**Take-out robot for injection moulding presses**

**Who needs it and why**
- Moulding shops with presses of 800 to 1,400 t. Large mouldings are lifted out by hand today, with the press standing still.
- The shops' own fitters service it. We build 60 a year.

**What it must do**
- Carry 25 kg, tool and moulding together, with the centre of mass up to 100 mm off the tool's mounting face.
- Move the tool 1,800 mm up and down, and 2,100 mm sideways to the conveyor.
- Bring the tool face anywhere from 400 to 1,500 mm in front of the fixed platen's edge.
- Reach 1.4 m/s in both level directions and 1.9 m/s vertically.
- Turn the tool face from upright to face down.
- Serve suction tools with two vacuum circuits, each with blow-off.

**What it fits**
- Top of the fixed platen only: eight M20 threads in two rows 280 mm apart, pitch 140 mm. The platen's front edge is 200 mm from the pattern's centre.
- Tools: four M8 screws on 56 x 70 mm, 20 mm pilot.
- Press signals to EUROMAP 67.
- Supply: three-phase 230 V, 3.5 kW; air at 6 bar.

**Room and mass**
- At most 2.4 m above the platen, arm up.
- At most 2.0 m behind the bolt pattern's centre.
- At most 4.2 m along the sideways travel, moving parts included.
- Parked, without a tool: no more than 400 mm in front of the platen's edge, so that the crane can reach the mould.
- Arm up: its lowest point at least 200 mm above the platen, also while the tool face turns.
- At most 750 kg.

**Safety**
- It works inside the press's fence.
- Nothing drops when power or air fails.
- Stop category 1 to IEC 60204-1.
- The press may close only when the arm is clear.

The designer's answer:

**What the platen and the crane leave me**

I put x along the press, y along the sideways travel and z up from the platen. One patch of eight bolts carries everything, and the load works far out from it in two directions. The worst case is the carriage at the free end of its travel with the tool fully forward.

My mass estimates, still to be weighed, are 88 kg for the carriage, 113 kg for the forward beam with its lift drive, 28 and 25 kg for two arm stages, and 25 kg of payload. That makes 279 kg on the move. The forward overhang then twists the structure with about 2.5 kN m.

The crane rule settles the forward axis. A fixed beam with the arm running along it would have to reach the furthest mould position all the time. Its nose would stand about 1.26 m in front of the platen's edge, where 400 mm is allowed. So the whole beam slides on the carriage with the arm at its nose. The price is a tail that sticks out behind when the beam is drawn in.

The height limit settles the arm. A one-piece mast lowered by 1,800 mm must still fill its upper guide, 915 mm above the platen. Raised, it would end at 2,715 mm. With two stages, each moves half of the stroke, and the highest point is the cable chain's bend at 2.10 m.

**The cantilever**

The traverse tube is a 250 x 150 x 8 hollow section of S235, 3,400 mm long. With the carriage at the free end, the load sits 1,263 mm beyond the middle of the last pad. The tube bends by 2,740 x 1,263³ / (3 x 210,000 x 23.4e6) = 0.4 mm. Twist matters more: 2.5e6 x 1,263 / (80,000 x 49e6) = 0.0008 rad, or about 1.6 mm at the tool. An open section with the same wall would twist some 370 times as far, so the tube stays closed.

The base is two 12 mm cheeks between a foot and a saddle, with webs across. Its cheeks are 380 mm high, which lifts the wrist clear of the platen. Carriage and tube tip the foot with 2,740 x 2.11 + 1,550 x 1.0 = 7,300 N m. Shared round the pattern's centre, and with the forward overhang added, the worst M20 bolt sees 7.3e6 x 210 / 196,000 + 2.5e6 / (8 x 140) = 10 kN at rest. That is 41 N/mm² on 245 mm²; even class 4.6 yields only at 240, so an M20 carries it, braking included. Plates are laser or plasma cut and welded. The foot, saddle and pads are ground afterwards, and the tube is pressed straight before its rail seats are ground.

The carriage runs on size 25 profile rails, 192 mm apart. Twist across that gauge is 2.5 / 0.192 = 13 kN, so three of the four block pairs stand close together at the beam, and each of their blocks takes about 4.3 kN of it. The beam is a 140 x 140 x 8 tube, 2,040 mm long. It rides on two more size 25 rails in four blocks 397 mm apart.

**Three drives of one pattern**

A ball screw fails on speed. Even at 2.2 m between bearings, a 25 mm screw whirls at (π/2) x 5,170 x 0.00625 / 2.2² = 10.5 Hz, or 630 rpm. With a 25 mm lead, 1.4 m/s needs 3,360 rpm. I use steel-cord 8M belts, 30 mm wide. On the level axes the motor rides on the carriage, and the belt is clamped at both ends to the tube or to the beam. The belt passes two 80 mm idlers, the least diameter for bending these cords backward, and a 32-tooth pulley that advances 256 mm a turn.

| Axis | Motor, reducer | Rated force | Limit | Weakest clamp |
|---|---|---|---|---|
| Traverse | 1 kW, 10:1 | 740 N | 1,800 N | 2,400 N |
| Forward | 750 W, 10:1 | 560 N | 1,350 N | 1,600 N |
| Lift | 1.5 kW, 15:1 | 1,670 N | 2,400 N | 2,600 N |

The clamps count 200 N for each gripped tooth. Above the limits that leaves 600, 250 and 200 N for pretension. Near the ends of travel the belt's short run takes most of the drive's force on top of it, so pretension has to be worked out and the clamps lengthened to suit. At 3,750 rpm the level axes run at 1.6 m/s and the first arm stage at 1.07 m/s.

The lift belt is clamped to both ends of the first stage. A second belt runs round two 22-tooth pulleys at that stage's ends, with one run held to the head and the other to the second stage. The tool therefore moves twice as far and as fast, without a second motor riding on the arm. Holding the load takes (28 + 2 x 50) x 9.81 = 1,256 N, within the motor's rating. The 6 N m brake holds 6 x 15 / 0.0407 = 2,200 N. A 32 mm balance cylinder takes off up to 415 N. It breathes into a 5 l receiver inside the beam, so it uses no air in the cycle.

Both stages are 6063-T6 extrusions, 55 and 40 mm thick. Their closed cells can't be milled from solid, and apart from holes and slots they need little cutting.

**Turning the tool**

I take a lift at 1 g as the wrist's load case. With the tool face 72 mm from the pivot, the payload asks for 25 x 19.6 x 0.172 = 84 N m. Two 75 mm pistons at 6 bar push on a pinion of 20 mm radius: 2 x 2,651 N x 0.85 x 0.02 = 90 N m. One piston of equal area would be 106 mm across, wider than the whole 96 mm body. Rack stems and pinion are hardened 42CrMo4; the body is milled 6061-T6. A pilot-operated check valve locks the air in. Padded screws end the swing before the pistons bottom.

**Lines and signals**

The cabinet hangs on the tube beside the base. Cables and air run through a first chain to the carriage, where valves and ejectors sit in a box on a pedestal. A second chain leads into the beam and a third to the second stage. The ejectors are fed when their valves are at rest, and check valves keep the vacuum if air fails. One switch sees the second stage itself when the arm is up; another reads a strip on the tube where the carriage is clear of the press. The stop relay lets the axes brake first and removes torque after 0.5 s.

**Putting it together**

Base and tube come first, then rails, carriage and traverse drive. The beam is lowered on with its blocks already on their rails. The arm is built on a bench and goes onto two dowels and six M10 screws, so it also comes off as one. The dowel holes are reamed through head plate and nose flange together. The wrist leaves its flange by four screws.

**Check against the brief**

- Payload 25 kg, centre 100 mm out: met at the wrist by calculation up to 1 g of lift, with about 5 N m in hand after the tool plate's own weight. The 15% off for friction is a guess, but friction helps a wrist that only holds: 2 x 2,651 x 0.02 = 106 N m against 85. The controller limits the lift's acceleration to that, in a controlled stop too. If power fails or the lift's drive trips, the dynamic brake and the holding brake stop the lift without this limit; whether the wrist holds the payload then is to be tested. The arm's sway at full stroke is to be tested.
- Vertical stroke: met only as drawn, 1,802 mm between overtravel switches. Only 2 mm is spare, and an error at a switch vane counts double at the tool. The vanes can't be set on their countersunk screws and need slots.
- Sideways stroke: met, 2,406 mm.
- Tool face in front of the platen's edge: met, 352 to 1,726 mm.
- Speeds: met by gearing, 1.6 m/s level and 2.1 m/s vertical.
- Tool turn: met, 90 degrees. Vacuum: met, two ejectors with blow-off. Platen bolts: met, eight 22 mm holes, 280 mm between rows, 140 mm pitch. Tool pattern: met, four M8 on 56 x 70 mm, 20 mm pilot. EUROMAP 67: socket and interface provided, signals to be tested.
- Supply: 230 V and 6 bar met. The motors' ratings add up to 3.25 kW before losses, so 3.5 kW over a real cycle is to be tested. If it draws more, the controller must cap the axes' joint power.
- Height: met, 2.10 m. Behind the bolt centre: met, 1.75 m.
- Length: met, about 3.73 m. At the free end the first chain's bend runs some 290 mm past the tube, beyond its tray.
- Parked in front of the edge: met, 352 mm at the switch.
- Lowest point, arm up: met without a tool, 251 mm in mid-swing with the arm fully raised. The arm-up switch's flag is 60 mm long, so the switch answers up to 40 mm lower, where 211 mm is left. With a flag of 100 mm it would answer up to 80 mm lower, where only 171 mm would be left. The controller waits for this switch before it turns the tool.
- Mass: 650 kg estimated, to be weighed.
- Service: arm and wrist come off as units, to be tried with the shops' fitters.
- 60 a year: takes 84 and 86 m of the two extrusions; the mill's least order has to be asked.
- Nothing drops: missed if a belt breaks. When power or air fails, brake and check valves provide for it; how long the vacuum lasts is to be tested. If the doubling belt breaks, the second stage falls up to 0.9 m onto a buffered catch and arrives at about 4 m/s; whether the catch holds is to be tested. Its buffer is far too small for that, and if the lift belt breaks, both stages fall. Each stage needs a brake that closes by itself when either belt breaks, also in motion, and holds it without the belts, to be tested by cutting a loaded belt. The first stage's must hold at least 1,256 N and the second's 50 x 9.81 = 491 N, and more to end a fall. Their force, their trigger and their place on the rails have to be worked out.
- Stop category 1 and press release: provided in the circuit, to be tested.

The rubber buffers stop only a slow overrun, about 0.4 m/s by estimate. A stop from full speed takes about 0.24 m, so it relies on the soft limits and braking. If those fail, the carriage brings 279 x 1.6² / 2 = 357 J to its stops and could run off the tube. A safe end to an overrun at full speed is missed. All three axes need shock absorbers and stops sized for it, with the motor still pushing; their stroke, force and fixing have to be worked out. The lift has only 2 mm of stroke to spare, so its stages may have to grow. Belts and pulleys are partly open and rely on the press's fence.

None of these changes is in the model that follows, and the brakes, absorbers, clamps and vanes hold up its release.

design.py (build123d, millimetres) builds the pieces and their assembly, and ends with product, the parts list, where each made piece names the folder of its shop programs. Its other words: bodies: what moves as one, the first standing still; joins: how the copies of a body hold; joints: a tree, each at 0 in the pose drawn; stops: copies that meet at the end of a range; couples: gears, screws, belts and cables; cables: drawn only; order: each copy with the way it comes from, and how far; show: about six seconds of the product at work; stands: false if it is held, hung or bolted down; mounted: what a wall, door or bench holds; slings: cloth or cord fast to two bodies; edge: stands at a table's edge; yearly: how many are made in a year; spec: the ratings, loads, sizes and flows of such a product; drives: what moves each axis; tools: tool points with their payload; tolerances: datums, sizes and fits that matter, by piece. Part 1 of 6:

FILE: design.py
"""Three-axis servo take-out robot for injection moulding presses: open type, telescopic arm, pneumatic wrist.

x runs along the crosswise beam toward its tail, y along the traverse from its free end, z up from the press's platen.
"""
import math
from contextlib import contextmanager

from build123d import *


# ---------------------------------------------------------------- standard sizes
PITCH = {3: 0.5, 4: 0.7, 5: 0.8, 6: 1, 8: 1.25, 10: 1.5, 12: 1.75}  # ISO 261, coarse
TAP_DRILL = {3: 2.5, 4: 3.3, 5: 4.2, 6: 5, 8: 6.8, 10: 8.5, 12: 10.2}
CLEAR = {3: 3.4, 4: 4.5, 5: 5.5, 6: 6.6, 8: 9, 10: 11, 12: 13.5}  # ISO 273, medium
HEAD = {3: 5.5, 4: 7, 5: 8.5, 6: 10, 8: 13, 10: 16, 12: 18}  # ISO 4762
KEY = {2: 2, 3: 2.5, 4: 3, 5: 4, 6: 5, 8: 6, 10: 8, 12: 10}
COUNTERBORE = {5: (10, 6.5), 6: (11, 6.5), 8: (14, 8.5)}
NUT = {5: (8, 4.7), 8: (13, 4), 10: (16, 8.4), 12: (18, 6)}  # across flats and height: ISO 4032 M5 and M10, ISO 4035 M8 and M12
CLINCH = {3: (4.2, 4.2), 4: (5.4, 7.9), 5: (6.4, 8.7)}  # hole and body of self-clinching standoffs and nuts
SHEET, STIFF_SHEET = 2, 3
BEND_R = {SHEET: 2.5, STIFF_SHEET: 3.5}
LEAD_IN = 0.5
SLIP, PRESS, SNUG = 0.02, 0.03, 0.012  # a slip fit's clearance, off the shaft; the interference of a press fit, and of an N7 bearing seat
TUBE_SEAT, BEAM_SEAT, SKIM = 0.5, 1, 0.5  # rail seats are cut this far into the straightened tubes; bolting faces lose this much after welding
PIN_D, PIN_L, PIN_SEAT, PIN_OUT, PIN_HOLE = 6, 12, 5.98, 4, 6.1  # ISO 2338 pins key the stops and give rails and blocks their line
FITTING_L = 16  # a straight push-in fitting
G_EIGHTH = (9.73, 0.907)  # G1/8 to ISO 228: diameter and pitch
# Profile rails and their ball blocks, ISO 12090-1: size 25 flanged and size 20 square
GUIDE_25 = dict(w=23, h=22, waist=16.6, hole=7, head=11, sink=9, screw=6, top=36, gap=5.5, wide=70, body=47, flange=14,
                long=84, steel=58, along=45, across=57, thread=8, deep=14)
GUIDE_20 = dict(w=20, h=17.5, waist=14.6, hole=6, head=9.5, sink=8.5, screw=5, top=30, gap=4.6, wide=44, body=44, flange=8,
                long=77.5, steel=50.5, along=36, across=32, thread=5, deep=6)
RAIL_PITCH = 60
# Ball bearings, ISO 15: bore, outside, width, inner ring's outside
BEARING_6004, BEARING_6003 = (20, 42, 12, 27), (17, 35, 10, 22.8)
# Steel-cord belts and their pulleys, HTD 8M to ISO 13050
BELT_PITCH, BELT_BACK, BELT_LAND = 8, 1.5, 0.7  # back and land lie either side of the cords
TOOTH_ROOT, TOOTH_TIP, TOOTH_H = 5.8, 2.6, 3.1
GROOVE_D, GROOVE_DEPTH = 6, 3.4
WIDE_BELT, NARROW_BELT = 30, 25
DRIVE_TEETH, DOUBLING_TEETH = 32, 22

# ---------------------------------------------------------------- base
BASE_Y = 2700
FOOT_W, FOOT_L, FOOT_T, FOOT_HOLE = 340, 500, 30 - SKIM, 22
FOOT_HOLES = [(x, y) for x in (-140, 140) for y in (-210, -70, 70, 210)]  # M20 bolts into the fixed platen
CHEEK_T, CHEEK_H, CHEEK_GAP = 12, 380, 156
CHEEK_OUTLINE = [(-230, 0), (230, 0), (280, 300, 40), (280, CHEEK_H), (-900, CHEEK_H), (-900, 320, 10), (-300, 110, 60)]
CHEEK_WINDOW = [(-700, 320, 12), (-310, 185, 25), (-310, 320, 25)]
WEB_Y, WEB_HOLE = (-200, 200), 90
SADDLE_W, SADDLE_T, SADDLE_FROM, SADDLE_TO = 250, 20 - SKIM, -920, 300
PAD_L, PAD_T, PAD_Y = 120, 20 - SKIM, (-850, -200, 230)
PAD_HOLES = [(x, y) for x in (-107, 107) for y in (-25, 25)]

# ---------------------------------------------------------------- traverse
TUBE_W, TUBE_H, TUBE_T, TUBE_R = 250, 150, 8, 16
TUBE_L = 3400
TUBE_Z = FOOT_T + CHEEK_H + SADDLE_T + PAD_T
TUBE_TOP = TUBE_Z + TUBE_H
TRAVERSE_GAUGE, TRAVERSE_RAIL_L, SEAT_PLAY = 192, 3360, 1.5  # the master rail lies against its seat's shoulder, the other has this play
HOIST_W, HOIST_T, HOIST_Y = 60, 20, (1650, 3030)  # pads for four M12 swivel rings, either side of the centre of mass
TRAVERSE_LOCK, CROSS_LOCK_X = (-46, 2365), -148  # M10 transport bolts tie the carriage to the tube and the beam to the carriage
STOP_L, STOP_W, STOP_HOLES, STOP_KEY = 60, 20, [(15, 0), (38, 0)], [(50, 0)]
TALL_STOP, LOW_STOP = dict(h=60, slope=31, floor=23, buffer=46), dict(h=35, slope=20, floor=13, buffer=17)
STOP_X, STOP_INSET = 72.5, 17
BUFFER_D, BUFFER_L, STUD_L = 20, 15, 10
STRIP_X, STRIP_Y, STRIP_W, STRIP_L, STRIP_T = -46, 85, 14, 1020, 5
STRIP_HOLES = [(0, y) for y in (20, STRIP_L / 2, STRIP_L - 20)]
FLAG_L, FLAG_W, FLAG_HOLES = 45, 26, [(-15, -7), (15, -7)]
LIMIT_L, LIMIT_W, LIMIT_HOLES = 30, 12, [(7, 0), (23, 0)]  # a limit flag is as thick as the strip, so that its switch doesn't see the steel under it
LIMIT_T = 3  # the arm's vanes and flag stand in free air
LIMIT_LEADS, SENSOR_GAP = (15, 15, 5), 2  # an overtravel switch trips this far before its buffer is touched; the lift's leave the tool a stroke of 1800
TRAY_X, TRAY_W, TRAY_LIP, TRAY_FROM, TRAY_L, TRAY_SLOT = 185, 105, 18, 35, 1655, 14
TRAY_ARM_Y, TRAY_ARM_FROM, TRAY_ARM_W, TRAY_ARM_T = (105, 850, 1620), 30, 40, 8
TRAY_ARM_HOLES = [(45, 0), (95, 0)]

# ---------------------------------------------------------------- belt clamps
COMB_T, CLAMP_T = 6, 15
BELT_HEIGHT = COMB_T + BELT_LAND + BELT_BACK  # a belt's back above the face that its comb lies on
# A clamped tooth of the wide belt bears 200 N: the shortest clamp holds 1600 N on the crosswise belt, 2400 N on the traverse's and 2600 N on the lift's


def clamp_holes(*places):
    return [(x, y) for x in places for y in (-23, 23)]


LONG_CLAMP = dict(l=72, w=65, holes=clamp_holes(4), slots=clamp_holes(-20), screw=5, sunk=6.5, nose=0, pull=8, pull_y=14.5, pull_z=BELT_HEIGHT + CLAMP_T / 2, pull_deep=22)
SHORT_CLAMP = dict(l=64, w=60, holes=clamp_holes(-18, 18), slots=[], screw=6, sunk=7.5, nose=0, pull=None)
NEAR_CLAMP = LONG_CLAMP | dict(l=96, holes=clamp_holes(14), slots=clamp_holes(-32))
FAR_CLAMP = SHORT_CLAMP | dict(l=104, holes=clamp_holes(-24, 24))
ARM_CLAMP = FAR_CLAMP | dict(nose=20, pull=6, pull_y=11, pull_z=COMB_T + BELT_LAND, pull_deep=15)  # its screws pull in line with the cords
TENSIONER_L, TENSIONER_W, TENSIONER_H, TAKE_UP = 20, 65, 25, 10
TENSIONER_HOLES = [(0, -24), (0, 24)]
CLAMP_TRAVEL = 14  # once it is drawn up, a clamp is screwed down through two slots at the belt's end
TRAVERSE_BELT_L, CROSS_BELT_L, LIFT_BELT_L = 418 * BELT_PITCH, 219 * BELT_PITCH, 162 * BELT_PITCH

# ---------------------------------------------------------------- servo drive, the same on all three axes
HOUSING_W, HOUSING_FROM, HOUSING_TO = 145, 2, 175  # from the belt's back
HOUSING_FLOOR, HOUSING_GAP, HOUSING_WALL, WALL_FROM, LID_T = 16, 40, 15, 82, 15
HOUSING_H = HOUSING_FLOOR + HOUSING_GAP
BELT_LEVEL = HOUSING_FLOOR + HOUSING_GAP / 2
PULLEY_Y, PULLEY_FLANGE, PULLEY_RIM = 116, 90, 1.5
IDLER_D, IDLER_W, IDLER_SHOULDER = 80, 34, 37  # the least that a belt with high-flex cords may be bent backward round
IDLER_AXES = [(x, IDLER_D / 2) for x in (-47, 47)]
COLLAR_D, COLLAR_T, AXLE_END = 26, (HOUSING_GAP - IDLER_W) / 2, 14
HOUSING_HOLES = [(x, y) for x in (-45, 45) for y in (72, 160)]
LID_HOLES = [(x, y) for x in (-65, 65) for y in (94, 150)]
COVER_HOLES = [(x, z) for x in (-65, 65) for z in (8, 44)]
REDUCER_W, REDUCER_PILOT, REDUCER_PCD, REDUCER_SHAFT = 90, 80, 100, 22
SHAFT_SHOULDER, SHAFT_END = 11, 47  # below the reducer's flange
KEY_W, PULLEY_KEY_L, MOTOR_KEY_L, KEY_DEPTH = 6, 32, 25, 3.5  # DIN 6885 A
WASHER_D, WASHER_T, FLOOR_HOLE = 30, 3, 18
# Servo motors of the usual 80 and 100 mm frames: flange, pilot, bolt circle and screw; length; rated N m; their reducer's ratio and length; the belt's N at the current limit
TRAVERSE_MOTOR = dict(w=80, pilot=70, pcd=90, screw=6, l=140, torque=3.18, ratio=10, reducer=58, limit=1800)
CROSS_MOTOR = dict(w=80, pilot=70, pcd=90, screw=6, l=120, torque=2.39, ratio=10, reducer=58, limit=1350)
LIFT_MOTOR = dict(w=100, pilot=95, pcd=115, screw=8, l=200, torque=4.77, ratio=15, reducer=90, limit=2400)
MOTOR_SHAFT, MOTOR_SHAFT_L, MOTOR_FLANGE, ENCODER_L, SOCKET = 19, 35, 8, 16, 18
MOTOR_RPM, TOP_RPM, ROTOR_SHARE, EFFICIENCY = 3000, 3750, 0.55, 0.95  # the rotor's share of the frame's width makes these motors of medium inertia
RISER_W, RISER_H, RISER_FROM = 20, 40, 57
UPRIGHT_H, UPRIGHT_FOOT, UPRIGHT_T = 130, 80, 12
UPRIGHT_HOLES = [(x, y) for x in (35, 65) for y in (-35, 35)]
HEAD_ROOM = 15  # a hole that clears the head of a block's screw

# ---------------------------------------------------------------- carriage
CARRIAGE_T, CARRIAGE_HALF, CARRIAGE_FROM, CARRIAGE_TO = 20, 132, 2310, 3090
CARRIAGE_Z = TUBE_TOP - TUBE_SEAT + GUIDE_25["top"]
CARRIAGE_TOP = CARRIAGE_Z + CARRIAGE_T
WING_LEFT, WING_RIGHT, WING_HALF = -210, 265, 90
TRAVERSE_BLOCK_Y, CROSS_BLOCK_X = (2352, 2690, 2790, 2890), (-175, 222)
TRAVERSE_DRIVE_Y, CROSS_DRIVE_X = 2975, 3
CARRIAGE_WINDOW, DRIVE_WINDOW_L = (2440, 90, 100), 180  # middle, width, length
CROSS_DATUM_X = (-163, 205)  # pins beside the front crosswise blocks
TRAVERSE_LIMIT_AT, CROSS_LIMIT_X = (24, 2510), 190
LUG_X, LUG_L, LUG_W, LUG_H, LUG_HOLES = (WING_LEFT - 10, WING_RIGHT), 50, 20, 28, [(22, 0), (40, 0)]
LUG_KEY = [(31, 0)]
SENSOR_D, SENSOR_L = 12, 50  # IEC 60947-5-2, M12 x 1
SENSOR_BRACKET_W, SENSOR_BRACKET_L, SENSOR_AXIS, SENSOR_BRACKET_HOLES = 26, 32, 20, [(-7, 13), (7, 13)]
OILER_L, OILER_W, OILER_HOLES, OILER_OUTLETS = 62, 20, [(-22, 0), (22, 0)], [(-9, 0), (9, 0)]
OUTRIGGER_FROM, OUTRIGGER_TO, OUTRIGGER_T, OUTRIGGER_L, OUTRIGGER_Y = 78, 192, 12, 300, 2535
OUTRIGGER_HOLES = [(89, y) for y in (-125, -45, 125)]
CHAIN_SHELF_L, CHAIN_SHELF_Y, CHAIN_SHELF_H, CHAIN_SHELF_HOLES = 80, 2400, 31, (10, 30)

# ---------------------------------------------------------------- pedestal and valve box
PEDESTAL_FOOT_FROM, PEDESTAL_FOOT_T = 100, 6
PEDESTAL_FOOT_HOLES = [(x, y) for x in (110, 182) for y in (-139, 139)]
PEDESTAL_DEPTH = 250
LEG_LEFT, LEG_RIGHT, KNEE, CROWN = (127, 0), (189, 0), (311, 346), (273, 418)
BOX_LEFT, BOX_FLOOR, BOX_THROAT, BOX_BEVEL, BOX_LIP = 77, 272, 218, 32, 28
ROOF_END, HOOD_END, HOOD_SCREW_X, HOOD_SCREW_Y = 180, 208, 195, (40, 210)
SWITCH_X, SWITCH_PITCH, SWITCH_Z, SWITCH_W = 115, 32.5, 309, 26
KNOCKOUT, KNOCKOUT_D, REGULATOR = (115, 373), 26, (98, 340)
BEACON_X, BEACON_D, BEACON_H, BEACON_BASE, BEACON_DEPTH = 242, 64, 36, 5, 70
SPARE_HALF = [(13, -13), (13, -8), (9, -8), (9, 5), (13, 5), (13, 10), (6, 10), (6, 17, 5)]  # the knock-outs for two more vacuum switches
LEG_GUSSET_H, LEG_GUSSET_TOP, LEG_GUSSET_DEPTHS = 60, 12, (15, 238)
LEG_SLOT_DEPTH, LEG_SLOT_HEIGHTS = 130, (105, 75)  # where the lines enter the leg
BOX_EXIT = (185, 374)
BOARD_L, BOARD_W, BOARD_T, BOARD_AT, BOARD_POST = 110, 70, 1.6, (148, 318), 10
BOARD_HOLES = [(x, y) for x in (-50, 50) for y in (-30, 30)]
# Its plugs: 0 to 2 and 5 the proximity switches, 3 the signal cable, 4 the wrist, 6 to 10, 14 and 15 the valves' coils, 11 the beacon, 12 and 13 the vacuum switches
BOARD_PLUGS = [(38, -28), (24, -28), (9, -28), (0, 0), (-6, -28), (-21, -28)] + [(10 * k - 40, 28) for k in range(6)] + [(22, 28), (35, 28), (-33, -28), (-42, -28)]
PLUG_H = 7
MANIFOLD_AT, VALVE_PITCH, MANIFOLD_HOLES = (150, 115), 19, [(-54, 0), (54, 0)]
EJECTOR_AT, EJECTOR_HOLES = [(150, 170), (150, 195)], [(-30, 0), (30, 0)]
JIB_FROM, JIB_TO, JIB_REACH, JIB_H = 245, 368, 178, 46
JIB_GUSSET_X, JIB_GUSSET_L, JIB_GUSSET_H = 293, 150, 40

# ---------------------------------------------------------------- crosswise beam
BEAM_H, BEAM_T, BEAM_R, BEAM_L, TAIL_BEVEL = 140, 8, 12, 2040, 70
NOSE_X, BEAM_Y = -300, 2790
BEAM_Z = CARRIAGE_TOP + GUIDE_25["top"] - BEAM_SEAT + BEAM_H / 2
BEAM_FRONT = BEAM_Y - BEAM_H / 2
CROSS_GAUGE, CROSS_RAIL_L, CROSS_RAIL_FROM, BEAM_SEAT_FROM = 92, 1960, 60, 49
CROSS_BELT_FROM, CROSS_BELT_Z = -152, CARRIAGE_TOP + RISER_H + BELT_LEVEL
NOSE_HOLE = (94, -28)
MOTOR_HOLE, INLET_X = (165, 0), 520
FLAG_ROWS, FLAG_PITCH, FLAG_Z = (346, 1770), 15, 14
NOSE_T, NOSE_W, NOSE_LOW, NOSE_HIGH, NOSE_NOTCH = 15 - SKIM, 156, -99, 94, (33, 76)
GUSSET_L, GUSSET_T, GUSSET_Y = 45, 8, 54
LIFT_PAD_T, LIFT_PAD_L, LIFT_PAD_H, LIFT_PAD_Y = 10, 124, 116, 116
NOSE_POST, NOSE_POST_Z = 60, -87
RECEIVER_D, RECEIVER_L, RECEIVER_FROM, RECEIVER_FEET = 100, 720, 700, (120, 600)  # inside the beam
TAIL_SCREWS = [(y, z) for y in (-66, 66) for z in (-50, -12)]

# ---------------------------------------------------------------- arm
HEAD_T, HEAD_LOW, HEAD_HIGH = 20, -163, 160
HEAD_X = NOSE_X - NOSE_T - HEAD_T
HEAD_HOLES = [(side * v, h) for side in (-1, 1) for v, h in ((45, 83), (67, 83), (23, -86))]  # round the beam, where a key reaches them
DOWELS, DOWEL_D, DOWEL_L, DOWEL_SEAT = [(-18, 25), (18, -25)], 8, 30, 7.98
ARM_GAUGE, ARM_RAIL_L, RAIL_DATUMS = 110, 1300, (-600, 0, 600)
HEAD_BLOCK_H, STAGE_BLOCK_H = (-124, 117), (-205, -63, 55)
FIRST_W, FIRST_T, FIRST_L, FIRST_LOW, FIRST_RAIL_H = 160, 55, 1400, -245, 465
FIRST_X = HEAD_X - GUIDE_20["top"] - FIRST_T
FIRST_FRONT_WALL, FIRST_BACK_WALL, RIB, CHANNEL_W, CHANNEL_DEEP = 9, 12, 4, 62, 18
FIRST_PORTS = (6, 48)  # screw ports across the thickness
SECOND_W, SECOND_T, SECOND_L, SECOND_LOW, SECOND_RAIL_H = 130, 40, 1430, -333, 394
SECOND_X = FIRST_X - GUIDE_20["top"] - SECOND_T
SECOND_FRONT_WALL, SECOND_BACK_WALL, SECOND_BOSS, SECOND_PORTS = 3, 6, 13, (7, 33)
HOSE_SLOTS, HOSE_SLOT_L, HOSE_SLOT_W = (-282, 955), 66, 22
SIDE_GROOVES, SIDE_GROOVE = (13, 27), (2, 0.8)  # two V-grooves run down each side of the second stage
ACCESS_D, PORT_DEEP = 9.5, 18
FORK_FROM, FORK_W, FORK_H, FORK_T, FORK_R, FORK_FLOOR = -2, 60, 82, 25, 16, 60
DOUBLING_AXIS = (19.5, 48)  # across the first stage, and beyond its end
DOUBLING_W, DOUBLING_FLANGE = NARROW_BELT + 5, 62
DOUBLING_SPAN = FIRST_L + 2 * DOUBLING_AXIS[1]
HEAD_GRIP_H, HEAD_GRIP_T, SECOND_GRIP_T, GRIP_L = 107, 36, 20, 100
STAGE_GRIP_H, SLIDING_GRIP_H, GRIP_TRAVEL, DRAW_SUNK, DRAW_DEEP = 923, 1043, 8, 45, 32  # an M8 screw draws the two ends of the doubling belt together
CATCH_H, CATCH_L, CATCH_T, CATCH_FROM, CATCH_TO, CATCH_BUFFER = 91, 40, 20, -27, 58, -16  # the second stage's end stop, behind the arm
CATCH_HOLES = [(s, h) for s in (5, 50) for h in (10, 30)]
DOG_W, DOG_L, DOG_T, DOG_FLOOR, DOG_HOLES = 64, 40, 35, 22, [(s, 20) for s in SECOND_PORTS]
ANCHOR_W, ANCHOR_T, ANCHOR_SPAN, ANCHOR_POST, POST_INSET = 45, 20, 1384, 40, 11
ANCHOR_HOLES = [(v, 0) for v in (-69, -41, 41, 69)]
LIFT_BELT_X, LIFT_BELT_V = HEAD_X - 15, BEAM_H / 2 + LIFT_PAD_T + BELT_LEVEL
CYLINDER_AT, CYLINDER_STROKE = (HEAD_X - 41, -109), 970
CYLINDER_BORE, CYLINDER_W, CYLINDER_CAP, CYLINDER_COLLAR, ROD_D, ROD_OUT = 32, 47, 28, (30, 18), 12, 26  # ISO 15552
CYLINDER_L, CYLINDER_HOLES = 94 + CYLINDER_STROKE, [(x, y) for x in (-16.25, 16.25) for y in (-16.25, 16.25)]
CYLINDER_FOOT_T, HEAD_END_HOLES = 12, (-55, -22)
ROD_BRACKET_LEG, ROD_BRACKET_RISE, ROD_BRACKET_T, ROD_BRACKET_L, ROD_BRACKET_H, ROD_BRACKET_HOLES = 40, 30, 6, 60, -225, (5, 50)
SENSOR_ARM, SENSOR_ARM_T, LIFT_LIMIT_H, ARM_UP_H = (-72, -10, -124, 30), 5, -55, -25  # on the lift drive's lid
VANE_TO, VANE_FROM, VANE_L, VANE_HOLES = 145, 67, 40, [(72, 7), (72, 25)]  # on the first stage
ARM_FLAG_FROM, ARM_FLAG_H, ARM_FLAG_L, ARM_FLAG_HOLES = 45, -45, 60, [(55, 15), (55, 45)]  # on the second stage; a longer one would answer before the wrist has room to turn
GUARD_V, GUARD_W, GUARD_HOLE_D = -228, 42, 18
LOW_GUARD_FROM, LOW_GUARD_TO, LOW_GUARD_HOLES, LOW_GUARD_SCREWS = 5, 153, (27, 34, 4), (35, 120)
TOP_GUARD_FROM, TOP_GUARD_TO, TOP_GUARD_HOLES, TOP_GUARD_KNEE = 979, 1215, (1012, 34.5, 6), (-68, 910)
TOP_GUARD_SCREWS = [(v, h) for v in (-ARM_GAUGE / 2, ARM_GAUGE / 2) for h in (872, 900)]

# ---------------------------------------------------------------- wrist
MODULE, PINION_TEETH, PINION_W, BACKLASH = 2, 20, 118, 0.1
PINION_R = MODULE * PINION_TEETH / 2
# Two pistons side by side, each in one piece with the stem that carries its rack
PISTON_D, PISTON_T, PISTON_X, PISTON_Y, PISTON_PLAY = 75, 13, 9, 39.5, 0.5
PISTON_FLOOR, OVERRUN = 27, 0.8  # the stop screws end the stroke this far from floor and cap
PISTON_LOW = PISTON_FLOOR + OVERRUN
SEAL_GROOVE, BAND_GROOVE = (69.8, 1.8, 3.8), (71.9, 7.2, 4.2)  # diameter, start and width, for an O-ring 69 x 3 and a guide band 4 x 1.55
STEM_D, STEM_PLAY, RACK_LOW, RACK_GAPS = 50, 0.08, -38, 8
WRIST_LEFT, WRIST_RIGHT, WRIST_HALF, WRIST_LOW, WRIST_TOP, WRIST_BORE = -46, 50, 88, -46, 73, 50
WRIST_CORNERS, WRIST_SHOULDER, CAP_LEFT, CAP_T, FLANGE_T = (25, 10), 46, -38, 10, 8
GASKET_T, GASKET_GAP = 0.5, 0.4  # as cut, and as the cap's screws squeeze it
CAP_HOLES, FLANGE_HOLES = [(-30, 0), (43, 0)], [(x, y) for x in (-30, 43) for y in (-80, 80)]
AIR_D, PORT_DOWN, PORT_UP, TOOL_PORTS, CAP_LUG = 3.5, (-8, -81), (4, -70), [(29, -96), (43, -96)], (21, -104)
DROP_AT, DROP_D, DROP_DEEP, DUCT_W, DUCT_DEEP, BRIDGE = (-24, -70), 7, 68, 4, 3, (26, 18)
CHECK_AT, CHECK_BLOCK, CHECK_PORTS, CHECK_HOLES = (6, -77), (56, 14, 16), (-22, -6, 6, 22), [(-14, 0), (14, 0)]
CARRIER_FROM, CARRIER_NECK, CARRIER_LAND, CARRIER_FLANGE, CARRIER_FLANGE_T, CARRIER_PCD = 64, 47.5, 8, 76, 6, 60
CARRIER_L = WRIST_HALF + CARRIER_FLANGE_T - CARRIER_FROM
CARRIER_RELIEF, CARRIER_BORE = 34, 20.3
OUTER_GROOVE, INNER_GROOVE = (46.7, 18.5, 2.65), (24.3, 20, 3)  # diameter, start and width, for O-rings 46 x 2 and 20 x 2.5
PIVOT_D, PIVOT_HALF, PIVOT_COLLAR = 20, 112, 25
YOKE_R, YOKE_REACH, YOKE_T, YOKE_Y, BUSH_D, BUSH_L = 42, 60, 18, 95, 47, 17
BUSH_PCD = (PIVOT_D + BUSH_D) / 2
YOKE_HOLES, YOKE_SCREWS = [(-46, -27), (-46, 27)], (-12, 12)
TOOL_PLATE_T, TOOL_PILOT, TOOL_HOLES = 12, 20, [(x, y) for x in (-28, 28) for y in (-35, 35)]
STOP_LEVER, STOP_SCREW_Y, STOP_SCREW_L, STOP_SCREW_HEAD = 32, 79, 20, 8  # two padded screws meet the tool plate at each end of its swing
STOP_PAD_D, STOP_PAD_T, STOP_SCREW_FLATS = 20, 5, 21
STOP_SCREW_OUT = YOKE_REACH + WRIST_LEFT
WRIST_SWITCH, WRIST_SWITCH_HOLES = (12, 30, 12), [(0, -10), (0, 10)]
PIVOT_X = SECOND_X + SECOND_T / 2
PIVOT_Z = BEAM_Z + SECOND_LOW - FLANGE_T - CAP_T - GASKET_GAP - WRIST_TOP
AIR_BAR = 6

# ---------------------------------------------------------------- drag chains: bend radius, height, width, link pitch, the two runs
TRAVERSE_CHAIN = dict(r=95, h=40, w=88, pitch=56, outer=715, inner=1495, ribbed=True)
CROSS_CHAIN = dict(r=100, h=32, w=80, pitch=45, outer=881, inner=846)
LIFT_CHAIN = dict(r=100, h=32, w=65, pitch=45, outer=182, inner=1177)
TRAVERSE_CHAIN_AT, CROSS_CHAIN_X, LIFT_CHAIN_AT = (242, 925), 1156, (-187.5, 1222)
CHAIN_WALL, CHAIN_END, CHAIN_SCREWS = 1.2, 20, (-20, 20)

# ---------------------------------------------------------------- switch cabinet
CABINET_Y, CABINET_Z, CABINET_D, CABINET_L, CABINET_H, CABINET_LIP = 1800, TUBE_Z - 180, 255, 720, 290, 22
CABINET_HOLES = [(y, z) for y in (40, 680) for z in (248, 270)]
UPPER_DOOR_HOLES, LOWER_DOOR_HOLES = [[(y, z) for y in (25, 360, 695)] for z in (277, 13)]
CABINET_EXIT, CABINET_KNOCKOUT = (47, 248), (101, 248)
PRESS_SOCKET_AT, FAN_AT, FILTER_AT, STOP_BUTTON_AT, MAIN_SWITCH_AT = (55, 85), (125, 230), (130, 20), (440, 238), (620, 238)
RESISTOR_AT, LINE_FILTER_AT = (70, 170), (36, 500)  # on the roof
INLET_AT, PENDANT_AT = (200, 640), (200, 480)  # under the floor, out of the carriage's way
RESISTOR_L, LINE_FILTER_L, SOCKET_L, MAINS_L = 240, 180, 90, 50
# Each earth stud on the back, and its place along the cabinet
EARTH_STUDS = {"mains": 620, "Line filter": 555, "door": 400, "drive 3": 335, "drive 2": 275, "Braking resistor": 220, "drive 1": 165, "tube": 115}
EARTH_ROW, DOOR_STUD = 262, (330, 230)
PALM_T, BARREL_D, BARREL_END, LOCK_WASHER_T, EARTH_STUD_L = 1.7, 4.8, 16, 1.2, 16
FAN_W, FAN_T, FAN_HOLES = 80, 25, [(x, y) for x in (-35.75, 35.75) for y in (-35.75, 35.75)]
PANEL_FROM, PANEL_L, PANEL_H, PANEL_LEG, PANEL_Z = 25, 665, 212, 20, 135
# Each unit on the mounting panel and on its rail: place along the cabinet, width, height, depth
SERVO_DRIVES, SERVO_DRIVE, CONTROLLER_UNIT = (75, 175, 275), (85, 160, 170), (360, 45, 150, 130)
RAIL_UNITS = {"Power supply": (425, 40, 125, 115), "Safety relay": (480, 45, 100, 110), "Contactor": (540, 45, 80, 90), "Circuit breaker": (605, 54, 85, 75)}
DIN_W, DIN_FOOT, DIN_H, DIN_T, DIN_GRIP = 35, 27, 7.5, 1, 3  # top-hat rail 35 x 7.5, IEC 60715
DIN_Y, DIN_L, DIN_HOLES = 530, 276, [(-132, 0), (132, 0)]
EAR = 6  # a unit's screws stand this far beyond its case

# ---------------------------------------------------------------- ranges, from buffer to buffer
TRAVERSE_RANGE = [STOP_INSET + STOP_L + BUFFER_L - CARRIAGE_FROM, TUBE_L - STOP_INSET - STOP_L - BUFFER_L - CARRIAGE_TO]
CROSS_RANGE = [LUG_X[1] - (NOSE_X + BEAM_L - STOP_L - BUFFER_L), LUG_X[0] - (NOSE_X + NOSE_POST + BUFFER_L)]
LIFT_RANGE = [HEAD_HIGH - (FIRST_LOW + ANCHOR_SPAN - ANCHOR_T - ANCHOR_POST - BUFFER_L), HEAD_LOW - (FIRST_LOW + ANCHOR_T + ANCHOR_POST + BUFFER_L)]
WRIST_RANGE = [-90, 0]
TRAVERSE_LIMITS, CROSS_LIMITS, LIFT_LIMITS = ((low + lead, high - lead) for lead, (low, high) in zip(LIMIT_LEADS, (TRAVERSE_RANGE, CROSS_RANGE, LIFT_RANGE)))
PAYLOAD = 25

# ================================================================ helpers
X, Y, Z = Vector(1, 0, 0), Vector(0, 1, 0), Vector(0, 0, 1)
HERE, FLIP = Location(), Rot(180, 0, 0)
ON, UNDER = (Align.CENTER, Align.CENTER, Align.MIN), (Align.CENTER, Align.CENTER, Align.MAX)
CENTRE, SIDES = [(0, 0)], (-1, 1)


def frame(origin, x_dir, z_dir):
    return Location(Plane(origin, x_dir, z_dir))


def at(places, points=CENTRE, z=0, within=HERE, flip=False):
    """A pattern of points, at height z on each of the places, as seen from the piece that stands at within."""
    places = [places] if isinstance(places, Location) else places
    return [within.inverse() * place * Pos(x, y, z) * (FLIP if flip else HERE) for place in places for x, y in points]


def bolt_circle(diameter, count=4):
    angles = [2 * math.pi * (k + 0.5) / count for k in range(count)]
    return [(diameter / 2 * math.cos(a), diameter / 2 * math.sin(a)) for a in angles]


def outline(corners, plane=Plane.XY):
    """A face through corners (x, y), or (x, y, radius) where they are rounded."""
    if all(len(corner) == 2 for corner in corners):
        face = Face(Wire.make_polygon(corners))
        return plane * (face if face.normal_at().Z > 0 else -face)
    ends = []
    for before, corner, after in zip(corners[-1:] + corners[:-1], corners, corners[1:] + corners[:1]):
        point = Vector(corner[:2])
        if len(corner) == 2:
            ends.append([point])
            continue
        back, ahead = (Vector(before[:2]) - point).normalized(), (Vector(after[:2]) - point).normalized()
        half = math.radians(back.get_angle(ahead)) / 2
        leg, rise = corner[2] / math.tan(half), corner[2] / math.sin(half) - corner[2]
        ends.append([point + back * leg, point + (back + ahead).normalized() * rise, point + ahead * leg])
    edges = [Edge.make_three_point_arc(*end) for end in ends if len(end) == 3]
    edges += [Edge.make_line(a[-1], b[0]) for a, b in zip(ends, ends[1:] + ends[:1]) if (a[-1] - b[0]).length > 1e-6]
    face = Face(Wire(edges))
    return plane * (face if face.normal_at().Z > 0 else -face)


def rectangle(x0, x1, y0, y1, radius=0):
    return [(x, y, radius) if radius else (x, y) for x, y in ((x0, y0), (x1, y0), (x1, y1), (x0, y1))]


def bent(line, thickness, plane=Plane.XY):
    """The section of a bent sheet that lies to the left of the line."""
    points = [Vector(p) for p in line]
    ways = [(b - a).normalized() for a, b in zip(points, points[1:])]
    near, far = [], []
    for point, a, b in zip(points, ways[:1] + ways, ways + ways[-1:]):
        other = point + Z.cross(a + b) * (thickness / (1 + a.dot(b)))
        radii = [(BEND_R[thickness] + thickness,), (BEND_R[thickness],)][::1 if a.cross(b).Z > 0 else -1] if a != b else [(), ()]
        near.append((point.X, point.Y, *radii[0]))
        far.append((other.X, other.Y, *radii[1]))
    return outline(near + far[::-1], plane)


def turned(profile):
    """Revolves a profile of (diameter, z) about z."""
    revolve(outline([(d / 2, z) for d, z in profile], Plane.XZ), Axis.Z)


def ring(inside, outside, start, end, edge=LEAD_IN):
    """The profile of a bush whose four edges are broken."""
    return [(inside + 2 * edge, start), (outside - 2 * edge, start), (outside, start + edge), (outside, end - edge),
            (outside - 2 * edge, end), (inside + 2 * edge, end), (inside, end - edge), (inside, start + edge)]


def slab(x0, x1, y0, y1, z0, z1, mode=Mode.ADD):
    with Locations(((x0 + x1) / 2, (y0 + y1) / 2, (z0 + z1) / 2)):
        Box(x1 - x0, y1 - y0, z1 - z0, mode=mode)


def boss(places, diameter, height):
    with Locations(*places):
        Cylinder(diameter / 2, height, align=ON)


def drill(places, diameter, depth):
    with Locations(*places):
        Cylinder(diameter / 2, depth, align=UNDER, mode=Mode.SUBTRACT)


def tap(places, size, depth):
    """Blind threads, drilled three pitches deeper."""
    drill(places, size, depth)
    drill(places, TAP_DRILL[size], depth + 3 * PITCH[size])


def counterbore(places, size, depth, sunk=None):
    drill(places, CLEAR[size], depth)
    drill(places, COUNTERBORE[size][0], sunk or COUNTERBORE[size][1])


def countersink(places, size, depth):
    """For ISO 10642 heads."""
    drill(places, CLEAR[size], depth)
    with Locations(*places):
        Cone(size / 2, 1.12 * size, 0.62 * size, align=UNDER, mode=Mode.SUBTRACT)


def lead_in(places, diameter):
    with Locations(*places):
        Cone(diameter / 2 - LEAD_IN, diameter / 2 + LEAD_IN, 2 * LEAD_IN, align=UNDER, mode=Mode.SUBTRACT)


def slot(length, width, place):
    with BuildSketch(place) as sketch:
        SlotOverall(length, width)
    return sketch.sketch


def knockout(middle, shape):
    """The slit round a blank that two bridges hold until the opening is needed."""
    with BuildSketch() as sketch:
        with Locations(middle):
            add(shape)
            add(Face(shape.outer_wire().offset_2d(-1.5, Kind.INTERSECTION)), mode=Mode.SUBTRACT)
            Rectangle(60, SHEET, mode=Mode.SUBTRACT)
    return sketch.sketch


def rail_holes(length):
    count = int((length - 16) // RAIL_PITCH) + 1
    return [((k - (count - 1) / 2) * RAIL_PITCH, 0) for k in range(count)]


def block_holes(guide):
    return [(x * guide["along"] / 2, y * guide["across"] / 2) for x in (-1, 1) for y in (-1, 1)]


def cap_pins(guide):
    return at(frame((guide["steel"] / 2, 0, guide["top"] / 2), Y, X), [(side * (guide["body"] / 2 - 6), 0) for side in SIDES])


def grease_port(guide):
    return frame((guide["long"] / 2, 0, guide["top"] - 6), Y, X)


def pitch_radius(teeth):
    return teeth * BELT_PITCH / (2 * math.pi)


def tensioner(clamp):
    """Where a clamp's tension block stands, seen from the clamp."""
    return Pos(clamp["l"] / 2 + TAKE_UP + TENSIONER_L / 2, 0, 0)


def chain_end(chain, run):
    """The underside of a drag chain's end link, between its screws."""
    return frame((CHAIN_END - chain[run], chain["r"] * (1 if run == "inner" else -1) - chain["h"] / 2, 0), Z, Y)


def stop_face(stop):
    return frame((STOP_L, 0, stop["buffer"]), Y, X)


def on_leg(foot, top, height):
    """The place on a wall of the pedestal's leg, in the middle of its cable slot."""
    way = (Vector(top) - Vector(foot)).normalized()
    return frame(Vector(foot) + way * (height / way.Y) - Z * LEG_SLOT_DEPTH, way, way.cross(Z))


def ears(height):
    return [(0, side * (height / 2 + EAR)) for side in (-1, 1)]


# ================================================================ where each piece stands
CHAIN_HOLES = [(x, 0) for x in CHAIN_SCREWS]
FOOT = Pos(0, BASE_Y, 0)
SADDLE = Pos(0, BASE_Y, FOOT_T + CHEEK_H)
PADS = [Pos(0, BASE_Y + y, TUBE_Z - PAD_T) for y in PAD_Y]
TUBE = Pos(0, 0, TUBE_Z + TUBE_H / 2)
TRAVERSE_RAILS = [frame((side * TRAVERSE_GAUGE / 2, TUBE_L / 2, TUBE_TOP - TUBE_SEAT), Y, Z) for side in SIDES]
TRAVERSE_BLOCKS = [frame((side * TRAVERSE_GAUGE / 2, y, TUBE_TOP - TUBE_SEAT), Y, Z) for y in TRAVERSE_BLOCK_Y for side in SIDES]
TRAVERSE_STOPS = [frame((side * STOP_X, y, TUBE_TOP), way, Z) for y, way in ((STOP_INSET, Y), (TUBE_L - STOP_INSET, -Y)) for side in SIDES]
STRIP = Pos(STRIP_X, STRIP_Y, TUBE_TOP)
TRAVERSE_FLAG = frame((-STRIP_X, CARRIAGE_FROM - SENSOR_AXIS, TUBE_TOP), Y, Z)
TRAVERSE_LIMIT = Pos(*TRAVERSE_LIMIT_AT, TUBE_TOP + STRIP_T + SENSOR_GAP)
TRAVERSE_LIMIT_FLAGS = [frame((TRAVERSE_LIMIT_AT[0], TRAVERSE_LIMIT_AT[1] + limit, TUBE_TOP), Y * way, Z) for limit, way in zip(TRAVERSE_LIMITS, SIDES)]
HOIST_PADS = [frame((side * TUBE_W / 2, y, TUBE_Z + TUBE_H / 2), Y, X * side) for y in HOIST_Y for side in SIDES]
TRAY_ARMS = [Pos(0, y, TUBE_Z - TRAY_ARM_T) for y in TRAY_ARM_Y]
TRAY_HOLES = [(TRAVERSE_CHAIN_AT[0] + x, 0) for x in CHAIN_SCREWS]
TRAY = Pos(TRAY_X, TRAY_FROM, TUBE_Z)

TRAVERSE_BELT_FROM = STOP_INSET + TENSIONER_L + TAKE_UP
TRAVERSE_BELT = frame((0, TRAVERSE_BELT_FROM, TUBE_TOP + BELT_HEIGHT), Y, X)
TRAVERSE_PULL = frame((0, TRAVERSE_BELT_FROM + NEAR_CLAMP["l"] / 2, TUBE_TOP), -Y, Z)
TRAVERSE_HOLD = frame((0, TRAVERSE_BELT_FROM + TRAVERSE_BELT_L - FAR_CLAMP["l"] / 2, TUBE_TOP), Y, Z)
CROSS_BELT = frame((CROSS_BELT_FROM, BEAM_FRONT - BELT_HEIGHT, CROSS_BELT_Z), X, -Z)
CROSS_HOLD = frame((CROSS_BELT_FROM + SHORT_CLAMP["l"] / 2, BEAM_FRONT, CROSS_BELT_Z), -X, -Y)
CROSS_PULL = frame((CROSS_BELT_FROM + CROSS_BELT_L - LONG_CLAMP["l"] / 2, BEAM_FRONT, CROSS_BELT_Z), X, -Y)

CARRIAGE = Pos(0, BEAM_Y, CARRIAGE_Z)
CARRIAGE_EDGE = frame((0, CARRIAGE_FROM, CARRIAGE_Z + CARRIAGE_T / 2), X, -Y)
CROSS_BLOCKS = [frame((x, BEAM_Y + side * CROSS_GAUGE / 2, CARRIAGE_TOP + GUIDE_25["top"]), way, -Z) for x, way in zip(CROSS_BLOCK_X, (-X, X)) for side in SIDES]
LUGS = [frame((x, BEAM_Y, CARRIAGE_TOP), way, Z) for x, way in zip(LUG_X, (X, -X))]
BLOCK_DATUM = (GUIDE_25["wide"] + PIN_D) / 2
CARRIAGE_PINS = ([Pos(BLOCK_DATUM - TRAVERSE_GAUGE / 2, TRAVERSE_BLOCK_Y[k], CARRIAGE_Z) * FLIP for k in (0, -1)]
                 + [Pos(x, BEAM_Y + BLOCK_DATUM - CROSS_GAUGE / 2, CARRIAGE_TOP) for x in CROSS_DATUM_X] + at(LUGS, LUG_KEY))
TRAVERSE_BLOCK_SCREWS = at(TRAVERSE_BLOCKS, block_holes(GUIDE_25), GUIDE_25["top"] + CARRIAGE_T)
TRAVERSE_DRIVE = frame((-BELT_LEVEL, TRAVERSE_DRIVE_Y, TUBE_TOP + BELT_HEIGHT), Y, X)
CROSS_DRIVE = frame((CROSS_DRIVE_X, BEAM_FRONT - BELT_HEIGHT, CARRIAGE_TOP + RISER_H), -X, Z)
LIFT_DRIVE = frame((LIFT_BELT_X, BEAM_Y + BEAM_H / 2 + LIFT_PAD_T, BEAM_Z), Z, Y)
HOUSING_END = frame((0, HOUSING_TO, 0), -X, Y)
REDUCER_SEAT = Pos(0, PULLEY_Y, HOUSING_H + LID_T)
LID_BRACKET = Pos(-59, 8)
OUTPUT_KEY = frame((REDUCER_SHAFT / 2 - KEY_DEPTH, 0, -(SHAFT_SHOULDER + SHAFT_END) / 2), Z, X)
MOTOR_KEY = frame((MOTOR_SHAFT / 2 - KEY_DEPTH, 0, MOTOR_KEY_L / 2 + 2 - MOTOR_SHAFT_L), Z, X)
UPRIGHT = frame((-BELT_LEVEL, TRAVERSE_DRIVE_Y, CARRIAGE_TOP), -X, Z)
OUTRIGGER = Pos(0, OUTRIGGER_Y, CARRIAGE_TOP)
PEDESTAL_FOOT = OUTRIGGER * Pos(0, 0, OUTRIGGER_T)
PEDESTAL_Y, PEDESTAL_Z = OUTRIGGER_Y - PEDESTAL_DEPTH / 2, CARRIAGE_TOP + OUTRIGGER_T + PEDESTAL_FOOT_T
PEDESTAL = frame((0, PEDESTAL_Y, PEDESTAL_Z), X, -Y)  # its face is z = 0, its depth runs along -z
BOX_INSIDE = frame((0, BOX_FLOOR + SHEET, 0), X, Y)  # on the box's floor: y is the depth
BOX_ROOF = frame((0, CROWN[1], 0), X, Y)
BOX_SIDE = frame((BOX_LEFT, BOX_FLOOR + BOX_LIP - 10, 0), -Z, -X)
BOARD = Pos(*BOARD_AT, SHEET - PEDESTAL_DEPTH + BOARD_POST)
MANIFOLD, EJECTORS = BOX_INSIDE * Pos(*MANIFOLD_AT), at(BOX_INSIDE, EJECTOR_AT)

BEAM = Pos(NOSE_X, BEAM_Y, BEAM_Z)
BEAM_FACE = frame((0, -BEAM_H / 2, 0), X, -Y)
CROSS_RAILS = [frame((NOSE_X + CROSS_RAIL_FROM + CROSS_RAIL_L / 2, BEAM_Y + side * CROSS_GAUGE / 2, BEAM_Z - BEAM_H / 2 + BEAM_SEAT), X, -Z) for side in SIDES]
TAIL_STOP = frame((NOSE_X + BEAM_L, BEAM_Y, BEAM_Z - BEAM_H / 2), -X, -Z)
CROSS_FLAG = BEAM * BEAM_FACE * Pos(FLAG_ROWS[0] - FLAG_HOLES[0][0], FLAG_Z - FLAG_HOLES[0][1], 0)
CROSS_LIMIT = Pos(CROSS_LIMIT_X, BEAM_Y, BEAM_Z - BEAM_H / 2 - STRIP_T - SENSOR_GAP) * FLIP
CROSS_LIMIT_FLAGS = [frame((CROSS_LIMIT_X - limit, BEAM_Y, BEAM_Z - BEAM_H / 2), -X * way, -Z) for limit, way in zip(CROSS_LIMITS, SIDES)]
RECEIVER = BEAM * frame((RECEIVER_FROM, 0, 0), Y, X)
RECEIVER_SEATS = [frame((BEAM_H / 2 - BEAM_T, 0, z), Z, X) for z in RECEIVER_FEET]
TAIL_FACE = frame((BEAM_L, 0, 0), Y, X)


def upright(x, v=0, h=0):
    """A place on the arm: x across its width, y up, z toward the beam."""
    return frame((x, BEAM_Y + v, BEAM_Z + h), Y, X)


NOSE, HEAD_PLATE, FIRST, SECOND = upright(NOSE_X - NOSE_T), upright(HEAD_X), upright(FIRST_X), upright(SECOND_X)
HEAD_TOP = frame((0, HEAD_HIGH, HEAD_T / 2), X, Y)
HEAD_BOTTOM = frame((0, HEAD_LOW, HEAD_T / 2), X, -Y)
HEAD_FRONT = frame((-NOSE_W / 2, 0, HEAD_T / 2), Y, -X)
ALONG_ARM = Rot(0, 0, 90)
FIRST_RAILS = [upright(FIRST_X + FIRST_T, side * ARM_GAUGE / 2, FIRST_RAIL_H) * ALONG_ARM for side in SIDES]
HEAD_BLOCKS = [upright(FIRST_X + FIRST_T, side * ARM_GAUGE / 2, h) * ALONG_ARM for h in HEAD_BLOCK_H for side in SIDES]
SECOND_RAILS = [upright(SECOND_X + SECOND_T, side * ARM_GAUGE / 2, SECOND_RAIL_H) * ALONG_ARM for side in SIDES]
STAGE_BLOCKS = [upright(SECOND_X + SECOND_T, side * ARM_GAUGE / 2, h) * ALONG_ARM for h in STAGE_BLOCK_H for side in SIDES]
FIRST_ENDS = [(FIRST_LOW, -1), (FIRST_LOW + FIRST_L, 1)]
STAGE_ENDS = [frame((FIRST_X, BEAM_Y, BEAM_Z + h), X, Z * way) for h, way in FIRST_ENDS]  # x across the thickness, z outward
FORK_HOLES = [(s, 0) for s in FIRST_PORTS]

DOUBLING_PLACE = frame((DOUBLING_AXIS[0], 0, DOUBLING_AXIS[1]), X, Y)
FORK_PLACES = [(0, side * ARM_GAUGE / 2) for side in SIDES]
DOUBLING_BELT = frame((FIRST_X + DOUBLING_AXIS[0], BEAM_Y, BEAM_Z + FIRST_LOW - DOUBLING_AXIS[1]), Z, Y)
HEAD_GRIP = frame((HEAD_X - HEAD_GRIP_T - BELT_HEIGHT, BEAM_Y, BEAM_Z + HEAD_GRIP_H), Z, X)
STAGE_GRIP, SLIDING_GRIP = (frame((SECOND_X + SECOND_T + SECOND_GRIP_T + BELT_HEIGHT, BEAM_Y, BEAM_Z + h), Z, -X) for h in (STAGE_GRIP_H, SLIDING_GRIP_H))
GRIP_END = frame((GRIP_L / 2, 0, SECOND_GRIP_T / 2), Y, X)
CATCH = frame((FIRST_X, BEAM_Y + FIRST_W / 2, BEAM_Z + CATCH_H + CATCH_L), X, Y)  # y runs down
CATCH_TOP = frame((CATCH_BUFFER, 0, CATCH_T / 2), X, -Y)
DOG = frame((SECOND_X, BEAM_Y + SECOND_W / 2, CATCH.position.Z + BUFFER_L - LIFT_RANGE[0] + DOG_L), X, Y)
FIRST_PINS, SECOND_PINS = ([upright(x, (ARM_GAUGE - GUIDE_20["w"] - PIN_D) / 2, middle + h) for h in RAIL_DATUMS]
                           for x, middle in ((FIRST_X + FIRST_T, FIRST_RAIL_H), (SECOND_X + SECOND_T, SECOND_RAIL_H)))
VANES = [upright(FIRST_X + FIRST_T, 0, LIFT_LIMIT_H - limit - drop) for limit, drop in zip(LIFT_LIMITS, (0, VANE_L))]
ARM_FLAG = upright(SECOND_X - LIMIT_T, 0, ARM_FLAG_H)
ANCHOR_MIDDLE = FIRST_LOW + ANCHOR_SPAN / 2
ANCHORS = [upright(FIRST_X + FIRST_T, 0, ANCHOR_MIDDLE + way * (ANCHOR_SPAN - ANCHOR_T) / 2) for way in SIDES]
ANCHOR_FACES = [frame((0, way * ANCHOR_T / 2, ANCHOR_W - POST_INSET), X, Y * way) for way in (1, -1)]
LIFT_BELT = frame((LIFT_BELT_X, BEAM_Y + LIFT_BELT_V, BEAM_Z + ANCHOR_MIDDLE - LIFT_BELT_L / 2), Z, Y)
LIFT_CLAMPS = [frame((LIFT_BELT_X - BELT_HEIGHT, BEAM_Y + LIFT_BELT_V, BEAM_Z + ANCHOR_MIDDLE + way * (LIFT_BELT_L - ARM_CLAMP["l"]) / 2), Z * way, X) for way in SIDES]
PULL_REACH = (ANCHOR_SPAN - LIFT_BELT_L + ARM_CLAMP["l"]) / 2  # from a lift clamp's middle to its anchor's outer face
CYLINDER = Pos(CYLINDER_AT[0], BEAM_Y + CYLINDER_AT[1], BEAM_Z + HEAD_LOW)
STAY_HOLES = [(HEAD_X + HEAD_T / 2 - CYLINDER_AT[0], v - CYLINDER_AT[1]) for v in HEAD_END_HOLES]
ROD_BRACKET = frame((FIRST_X, BEAM_Y - FIRST_W / 2, BEAM_Z + ROD_BRACKET_H), X, -Y)
ROD_BRACKET_SCREWS = [(s, STAGE_BLOCK_H[0] - ROD_BRACKET_H) for s in ROD_BRACKET_HOLES]
ROD_SHOULDER = ROD_BRACKET_H + ROD_BRACKET_T - HEAD_LOW

WRIST = Pos(PIVOT_X, BEAM_Y, PIVOT_Z)
WRIST_SIDES = [frame((0, 0, 0), X, Y * side) for side in SIDES]  # z along the pivot, outward
CAP = WRIST * Pos(0, 0, WRIST_TOP + GASKET_GAP)
CAP_FRONT = frame((0, -WRIST_HALF, CAP_T / 2), X, -Y)
WRIST_FLANGE = CAP * Pos(0, 0, CAP_T)
CHECK = WRIST_FLANGE * Pos(*CHECK_AT, FLANGE_T)
PISTON_AXES = [(PISTON_X, side * PISTON_Y) for side in SIDES]
CAP_FIXINGS = [(s - SECOND_T / 2, side * ARM_GAUGE / 2) for s in SECOND_PORTS for side in SIDES]
TOOL_PLATE = WRIST * frame((-YOKE_REACH, 0, 0), Z, -X)
TOOL_PLATE_SCREWS = [(x, side * (YOKE_Y + YOKE_T / 2)) for x in YOKE_SCREWS for side in SIDES]
WRIST_ENDS = [frame((WRIST_LEFT, 0, STOP_LEVER), Z, -X), frame((STOP_LEVER, 0, WRIST_LOW), X, -Z)]  # the walls that the tool plate faces, upright and face down
STOP_SCREW_SEATS = at(WRIST_ENDS, [(0, side * STOP_SCREW_Y) for side in SIDES])

# A sensor bracket's foot lies on z = 0, and its sensor looks along -y
SENSOR_REACH = {"zone": 25, "traverse": 25, "crosswise": 9, "lift": 20, "arm up": 20}  # each is set by its nuts to a gap of about 2
SENSOR_PLATE = LIFT_DRIVE * Pos(0, 0, HOUSING_H + LID_T)
SENSOR_BRACKETS = {
    "zone": CARRIAGE_EDGE * Pos(STRIP_X, -SENSOR_BRACKET_HOLES[0][1], 0),
    "traverse": CARRIAGE_EDGE * Pos(-STRIP_X, -SENSOR_BRACKET_HOLES[0][1], 0),
    "crosswise": CROSS_DRIVE * Pos(0, 0, HOUSING_H + LID_T) * LID_BRACKET,
    "lift": frame((FIRST_X + FIRST_T - SENSOR_GAP - SENSOR_REACH["lift"], SENSOR_PLATE.position.Y, BEAM_Z + LIFT_LIMIT_H), Z, -Y),
    "arm up": frame((SECOND_X + SENSOR_GAP + SENSOR_REACH["arm up"], SENSOR_PLATE.position.Y, BEAM_Z + ARM_UP_H), -Z, -Y)}
SENSOR_SEAT = frame((0, 0, SENSOR_AXIS), X, Y)

CHAIN_ONE = frame((*TRAVERSE_CHAIN_AT, TUBE_Z + SHEET + TRAVERSE_CHAIN["h"] / 2 + TRAVERSE_CHAIN["r"]), -Y, -X)
CHAIN_TWO = frame((CROSS_CHAIN_X, BEAM_Y, BEAM_Z + BEAM_H / 2 + CROSS_CHAIN["h"] / 2 + CROSS_CHAIN["r"]), X, -Y)
CHAIN_THREE = frame((SECOND_X + LIFT_CHAIN["h"] / 2 + LIFT_CHAIN["r"], BEAM_Y + LIFT_CHAIN_AT[0], BEAM_Z + LIFT_CHAIN_AT[1]), Z, Y)
CHAIN_SHELF = Pos(OUTRIGGER_TO, CHAIN_SHELF_Y, (CHAIN_ONE * chain_end(TRAVERSE_CHAIN, "inner")).position.Z - STIFF_SHEET)
CHAIN_SHELF_SCREWS = at(frame((OUTRIGGER_TO, CHAIN_SHELF_Y, CARRIAGE_TOP + OUTRIGGER_T / 2), Y, X), [(y, 0) for y in CHAIN_SHELF_HOLES])
JIB = Pos(0, PEDESTAL_Y + PEDESTAL_DEPTH, (CHAIN_TWO * chain_end(CROSS_CHAIN, "inner")).position.Z - STIFF_SHEET)
LOW_GUARD = upright((CHAIN_THREE * chain_end(LIFT_CHAIN, "inner")).position.X - STIFF_SHEET)
LOW_GUARD_FIXINGS = at(HEAD_PLATE * HEAD_FRONT, [(h, 0) for h in LOW_GUARD_SCREWS])
TOP_GUARD = upright(SECOND_X - STIFF_SHEET)

CABINET = Pos(TUBE_W / 2, CABINET_Y, CABINET_Z)
CABINET_BACK = frame((SHEET, 0, 0), Y, X)
CABINET_TOP = Pos(0, 0, CABINET_H)
CABINET_FRONT = frame((0, SHEET, 0), X, -Y)
CABINET_REAR = frame((0, CABINET_L, 0), X, -Y)  # its z points into the cabinet
DOOR = frame((CABINET_D, 0, 0), Y, X)
PANEL = frame((SHEET + PANEL_LEG, 0, PANEL_Z), Y, X)
FILTER = CABINET_REAR * Pos(*FILTER_AT) * Rot(0, 180, 0)
FILTER_HOLES = [(-14, 0), (14, 0)]
PANEL_UNITS = [("Servo drive", y, SERVO_DRIVE) for y in SERVO_DRIVES] + [("Motion controller", CONTROLLER_UNIT[0], CONTROLLER_UNIT[1:])]
# The units outside the cabinet: place on it, and width, height and depth
ROOF_UNITS = [("Braking resistor", CABINET_TOP * Pos(*RESISTOR_AT), (100, RESISTOR_L, 26)), ("Line filter", CABINET_TOP * Pos(*LINE_FILTER_AT), (56, LINE_FILTER_L, 40))]
FLOOR_UNITS = [("Mains inlet", Pos(*INLET_AT) * FLIP, (56, MAINS_L, 42)), ("Pendant socket", Pos(*PENDANT_AT) * FLIP, (36, MAINS_L, 24))]
TUBE_EARTH = frame((TUBE_W / 2, CABINET_Y - 60, TUBE_Z + 45), Y, X)
PEDESTAL_REAR = PEDESTAL * Pos(0, 0, -PEDESTAL_DEPTH)
ROOF_SCREWS, LIP_SCREWS = at(BOX_ROOF, [(HOOD_SCREW_X, y) for y in HOOD_SCREW_Y]), at(BOX_SIDE, [(y, 0) for y in HOOD_SCREW_Y])

# Threads in sheet are self-clinching nuts: the thread, the sheet's thickness, and where the screws enter the piece
NUTS_IN = {
    "Chain shelf": (5, STIFF_SHEET, at(CHAIN_ONE * chain_end(TRAVERSE_CHAIN, "inner"), CHAIN_HOLES, within=CHAIN_SHELF)),
    "Chain jib": (5, STIFF_SHEET, at(CHAIN_TWO * chain_end(CROSS_CHAIN, "inner"), CHAIN_HOLES, within=JIB)),
    "Low guard": (5, STIFF_SHEET, at(CHAIN_THREE * chain_end(LIFT_CHAIN, "inner"), CHAIN_HOLES, within=LOW_GUARD)),
    "Top guard": (5, STIFF_SHEET, at(CHAIN_THREE * chain_end(LIFT_CHAIN, "outer"), CHAIN_HOLES, within=TOP_GUARD)),
    "Pedestal spine": (4, SHEET, ROOF_SCREWS),
    "Pedestal web": (4, SHEET, LIP_SCREWS + at(MANIFOLD, MANIFOLD_HOLES) + at(EJECTORS, EJECTOR_HOLES)),
    "Cabinet shell": (4, SHEET, at(DOOR, UPPER_DOOR_HOLES) + [hole for _, place, size in ROOF_UNITS for hole in at(place, ears(size[1]))]),
    "Cabinet floor": (4, SHEET, at(DOOR, LOWER_DOOR_HOLES) + [hole for _, place, size in FLOOR_UNITS for hole in at(place, ears(size[1]))]),
    "Cabinet front": (4, SHEET, at(Pos(*PRESS_SOCKET_AT), ears(SOCKET_L), SHEET)),
    "Cabinet rear": (4, SHEET, at(FILTER, FILTER_HOLES, within=CABINET_REAR)),
    "Mounting panel": (4, STIFF_SHEET, [hole for _, y, size in PANEL_UNITS for hole in at(Pos(y, 0), ears(size[1]))] + at(Pos(DIN_Y, 0), DIN_HOLES))}
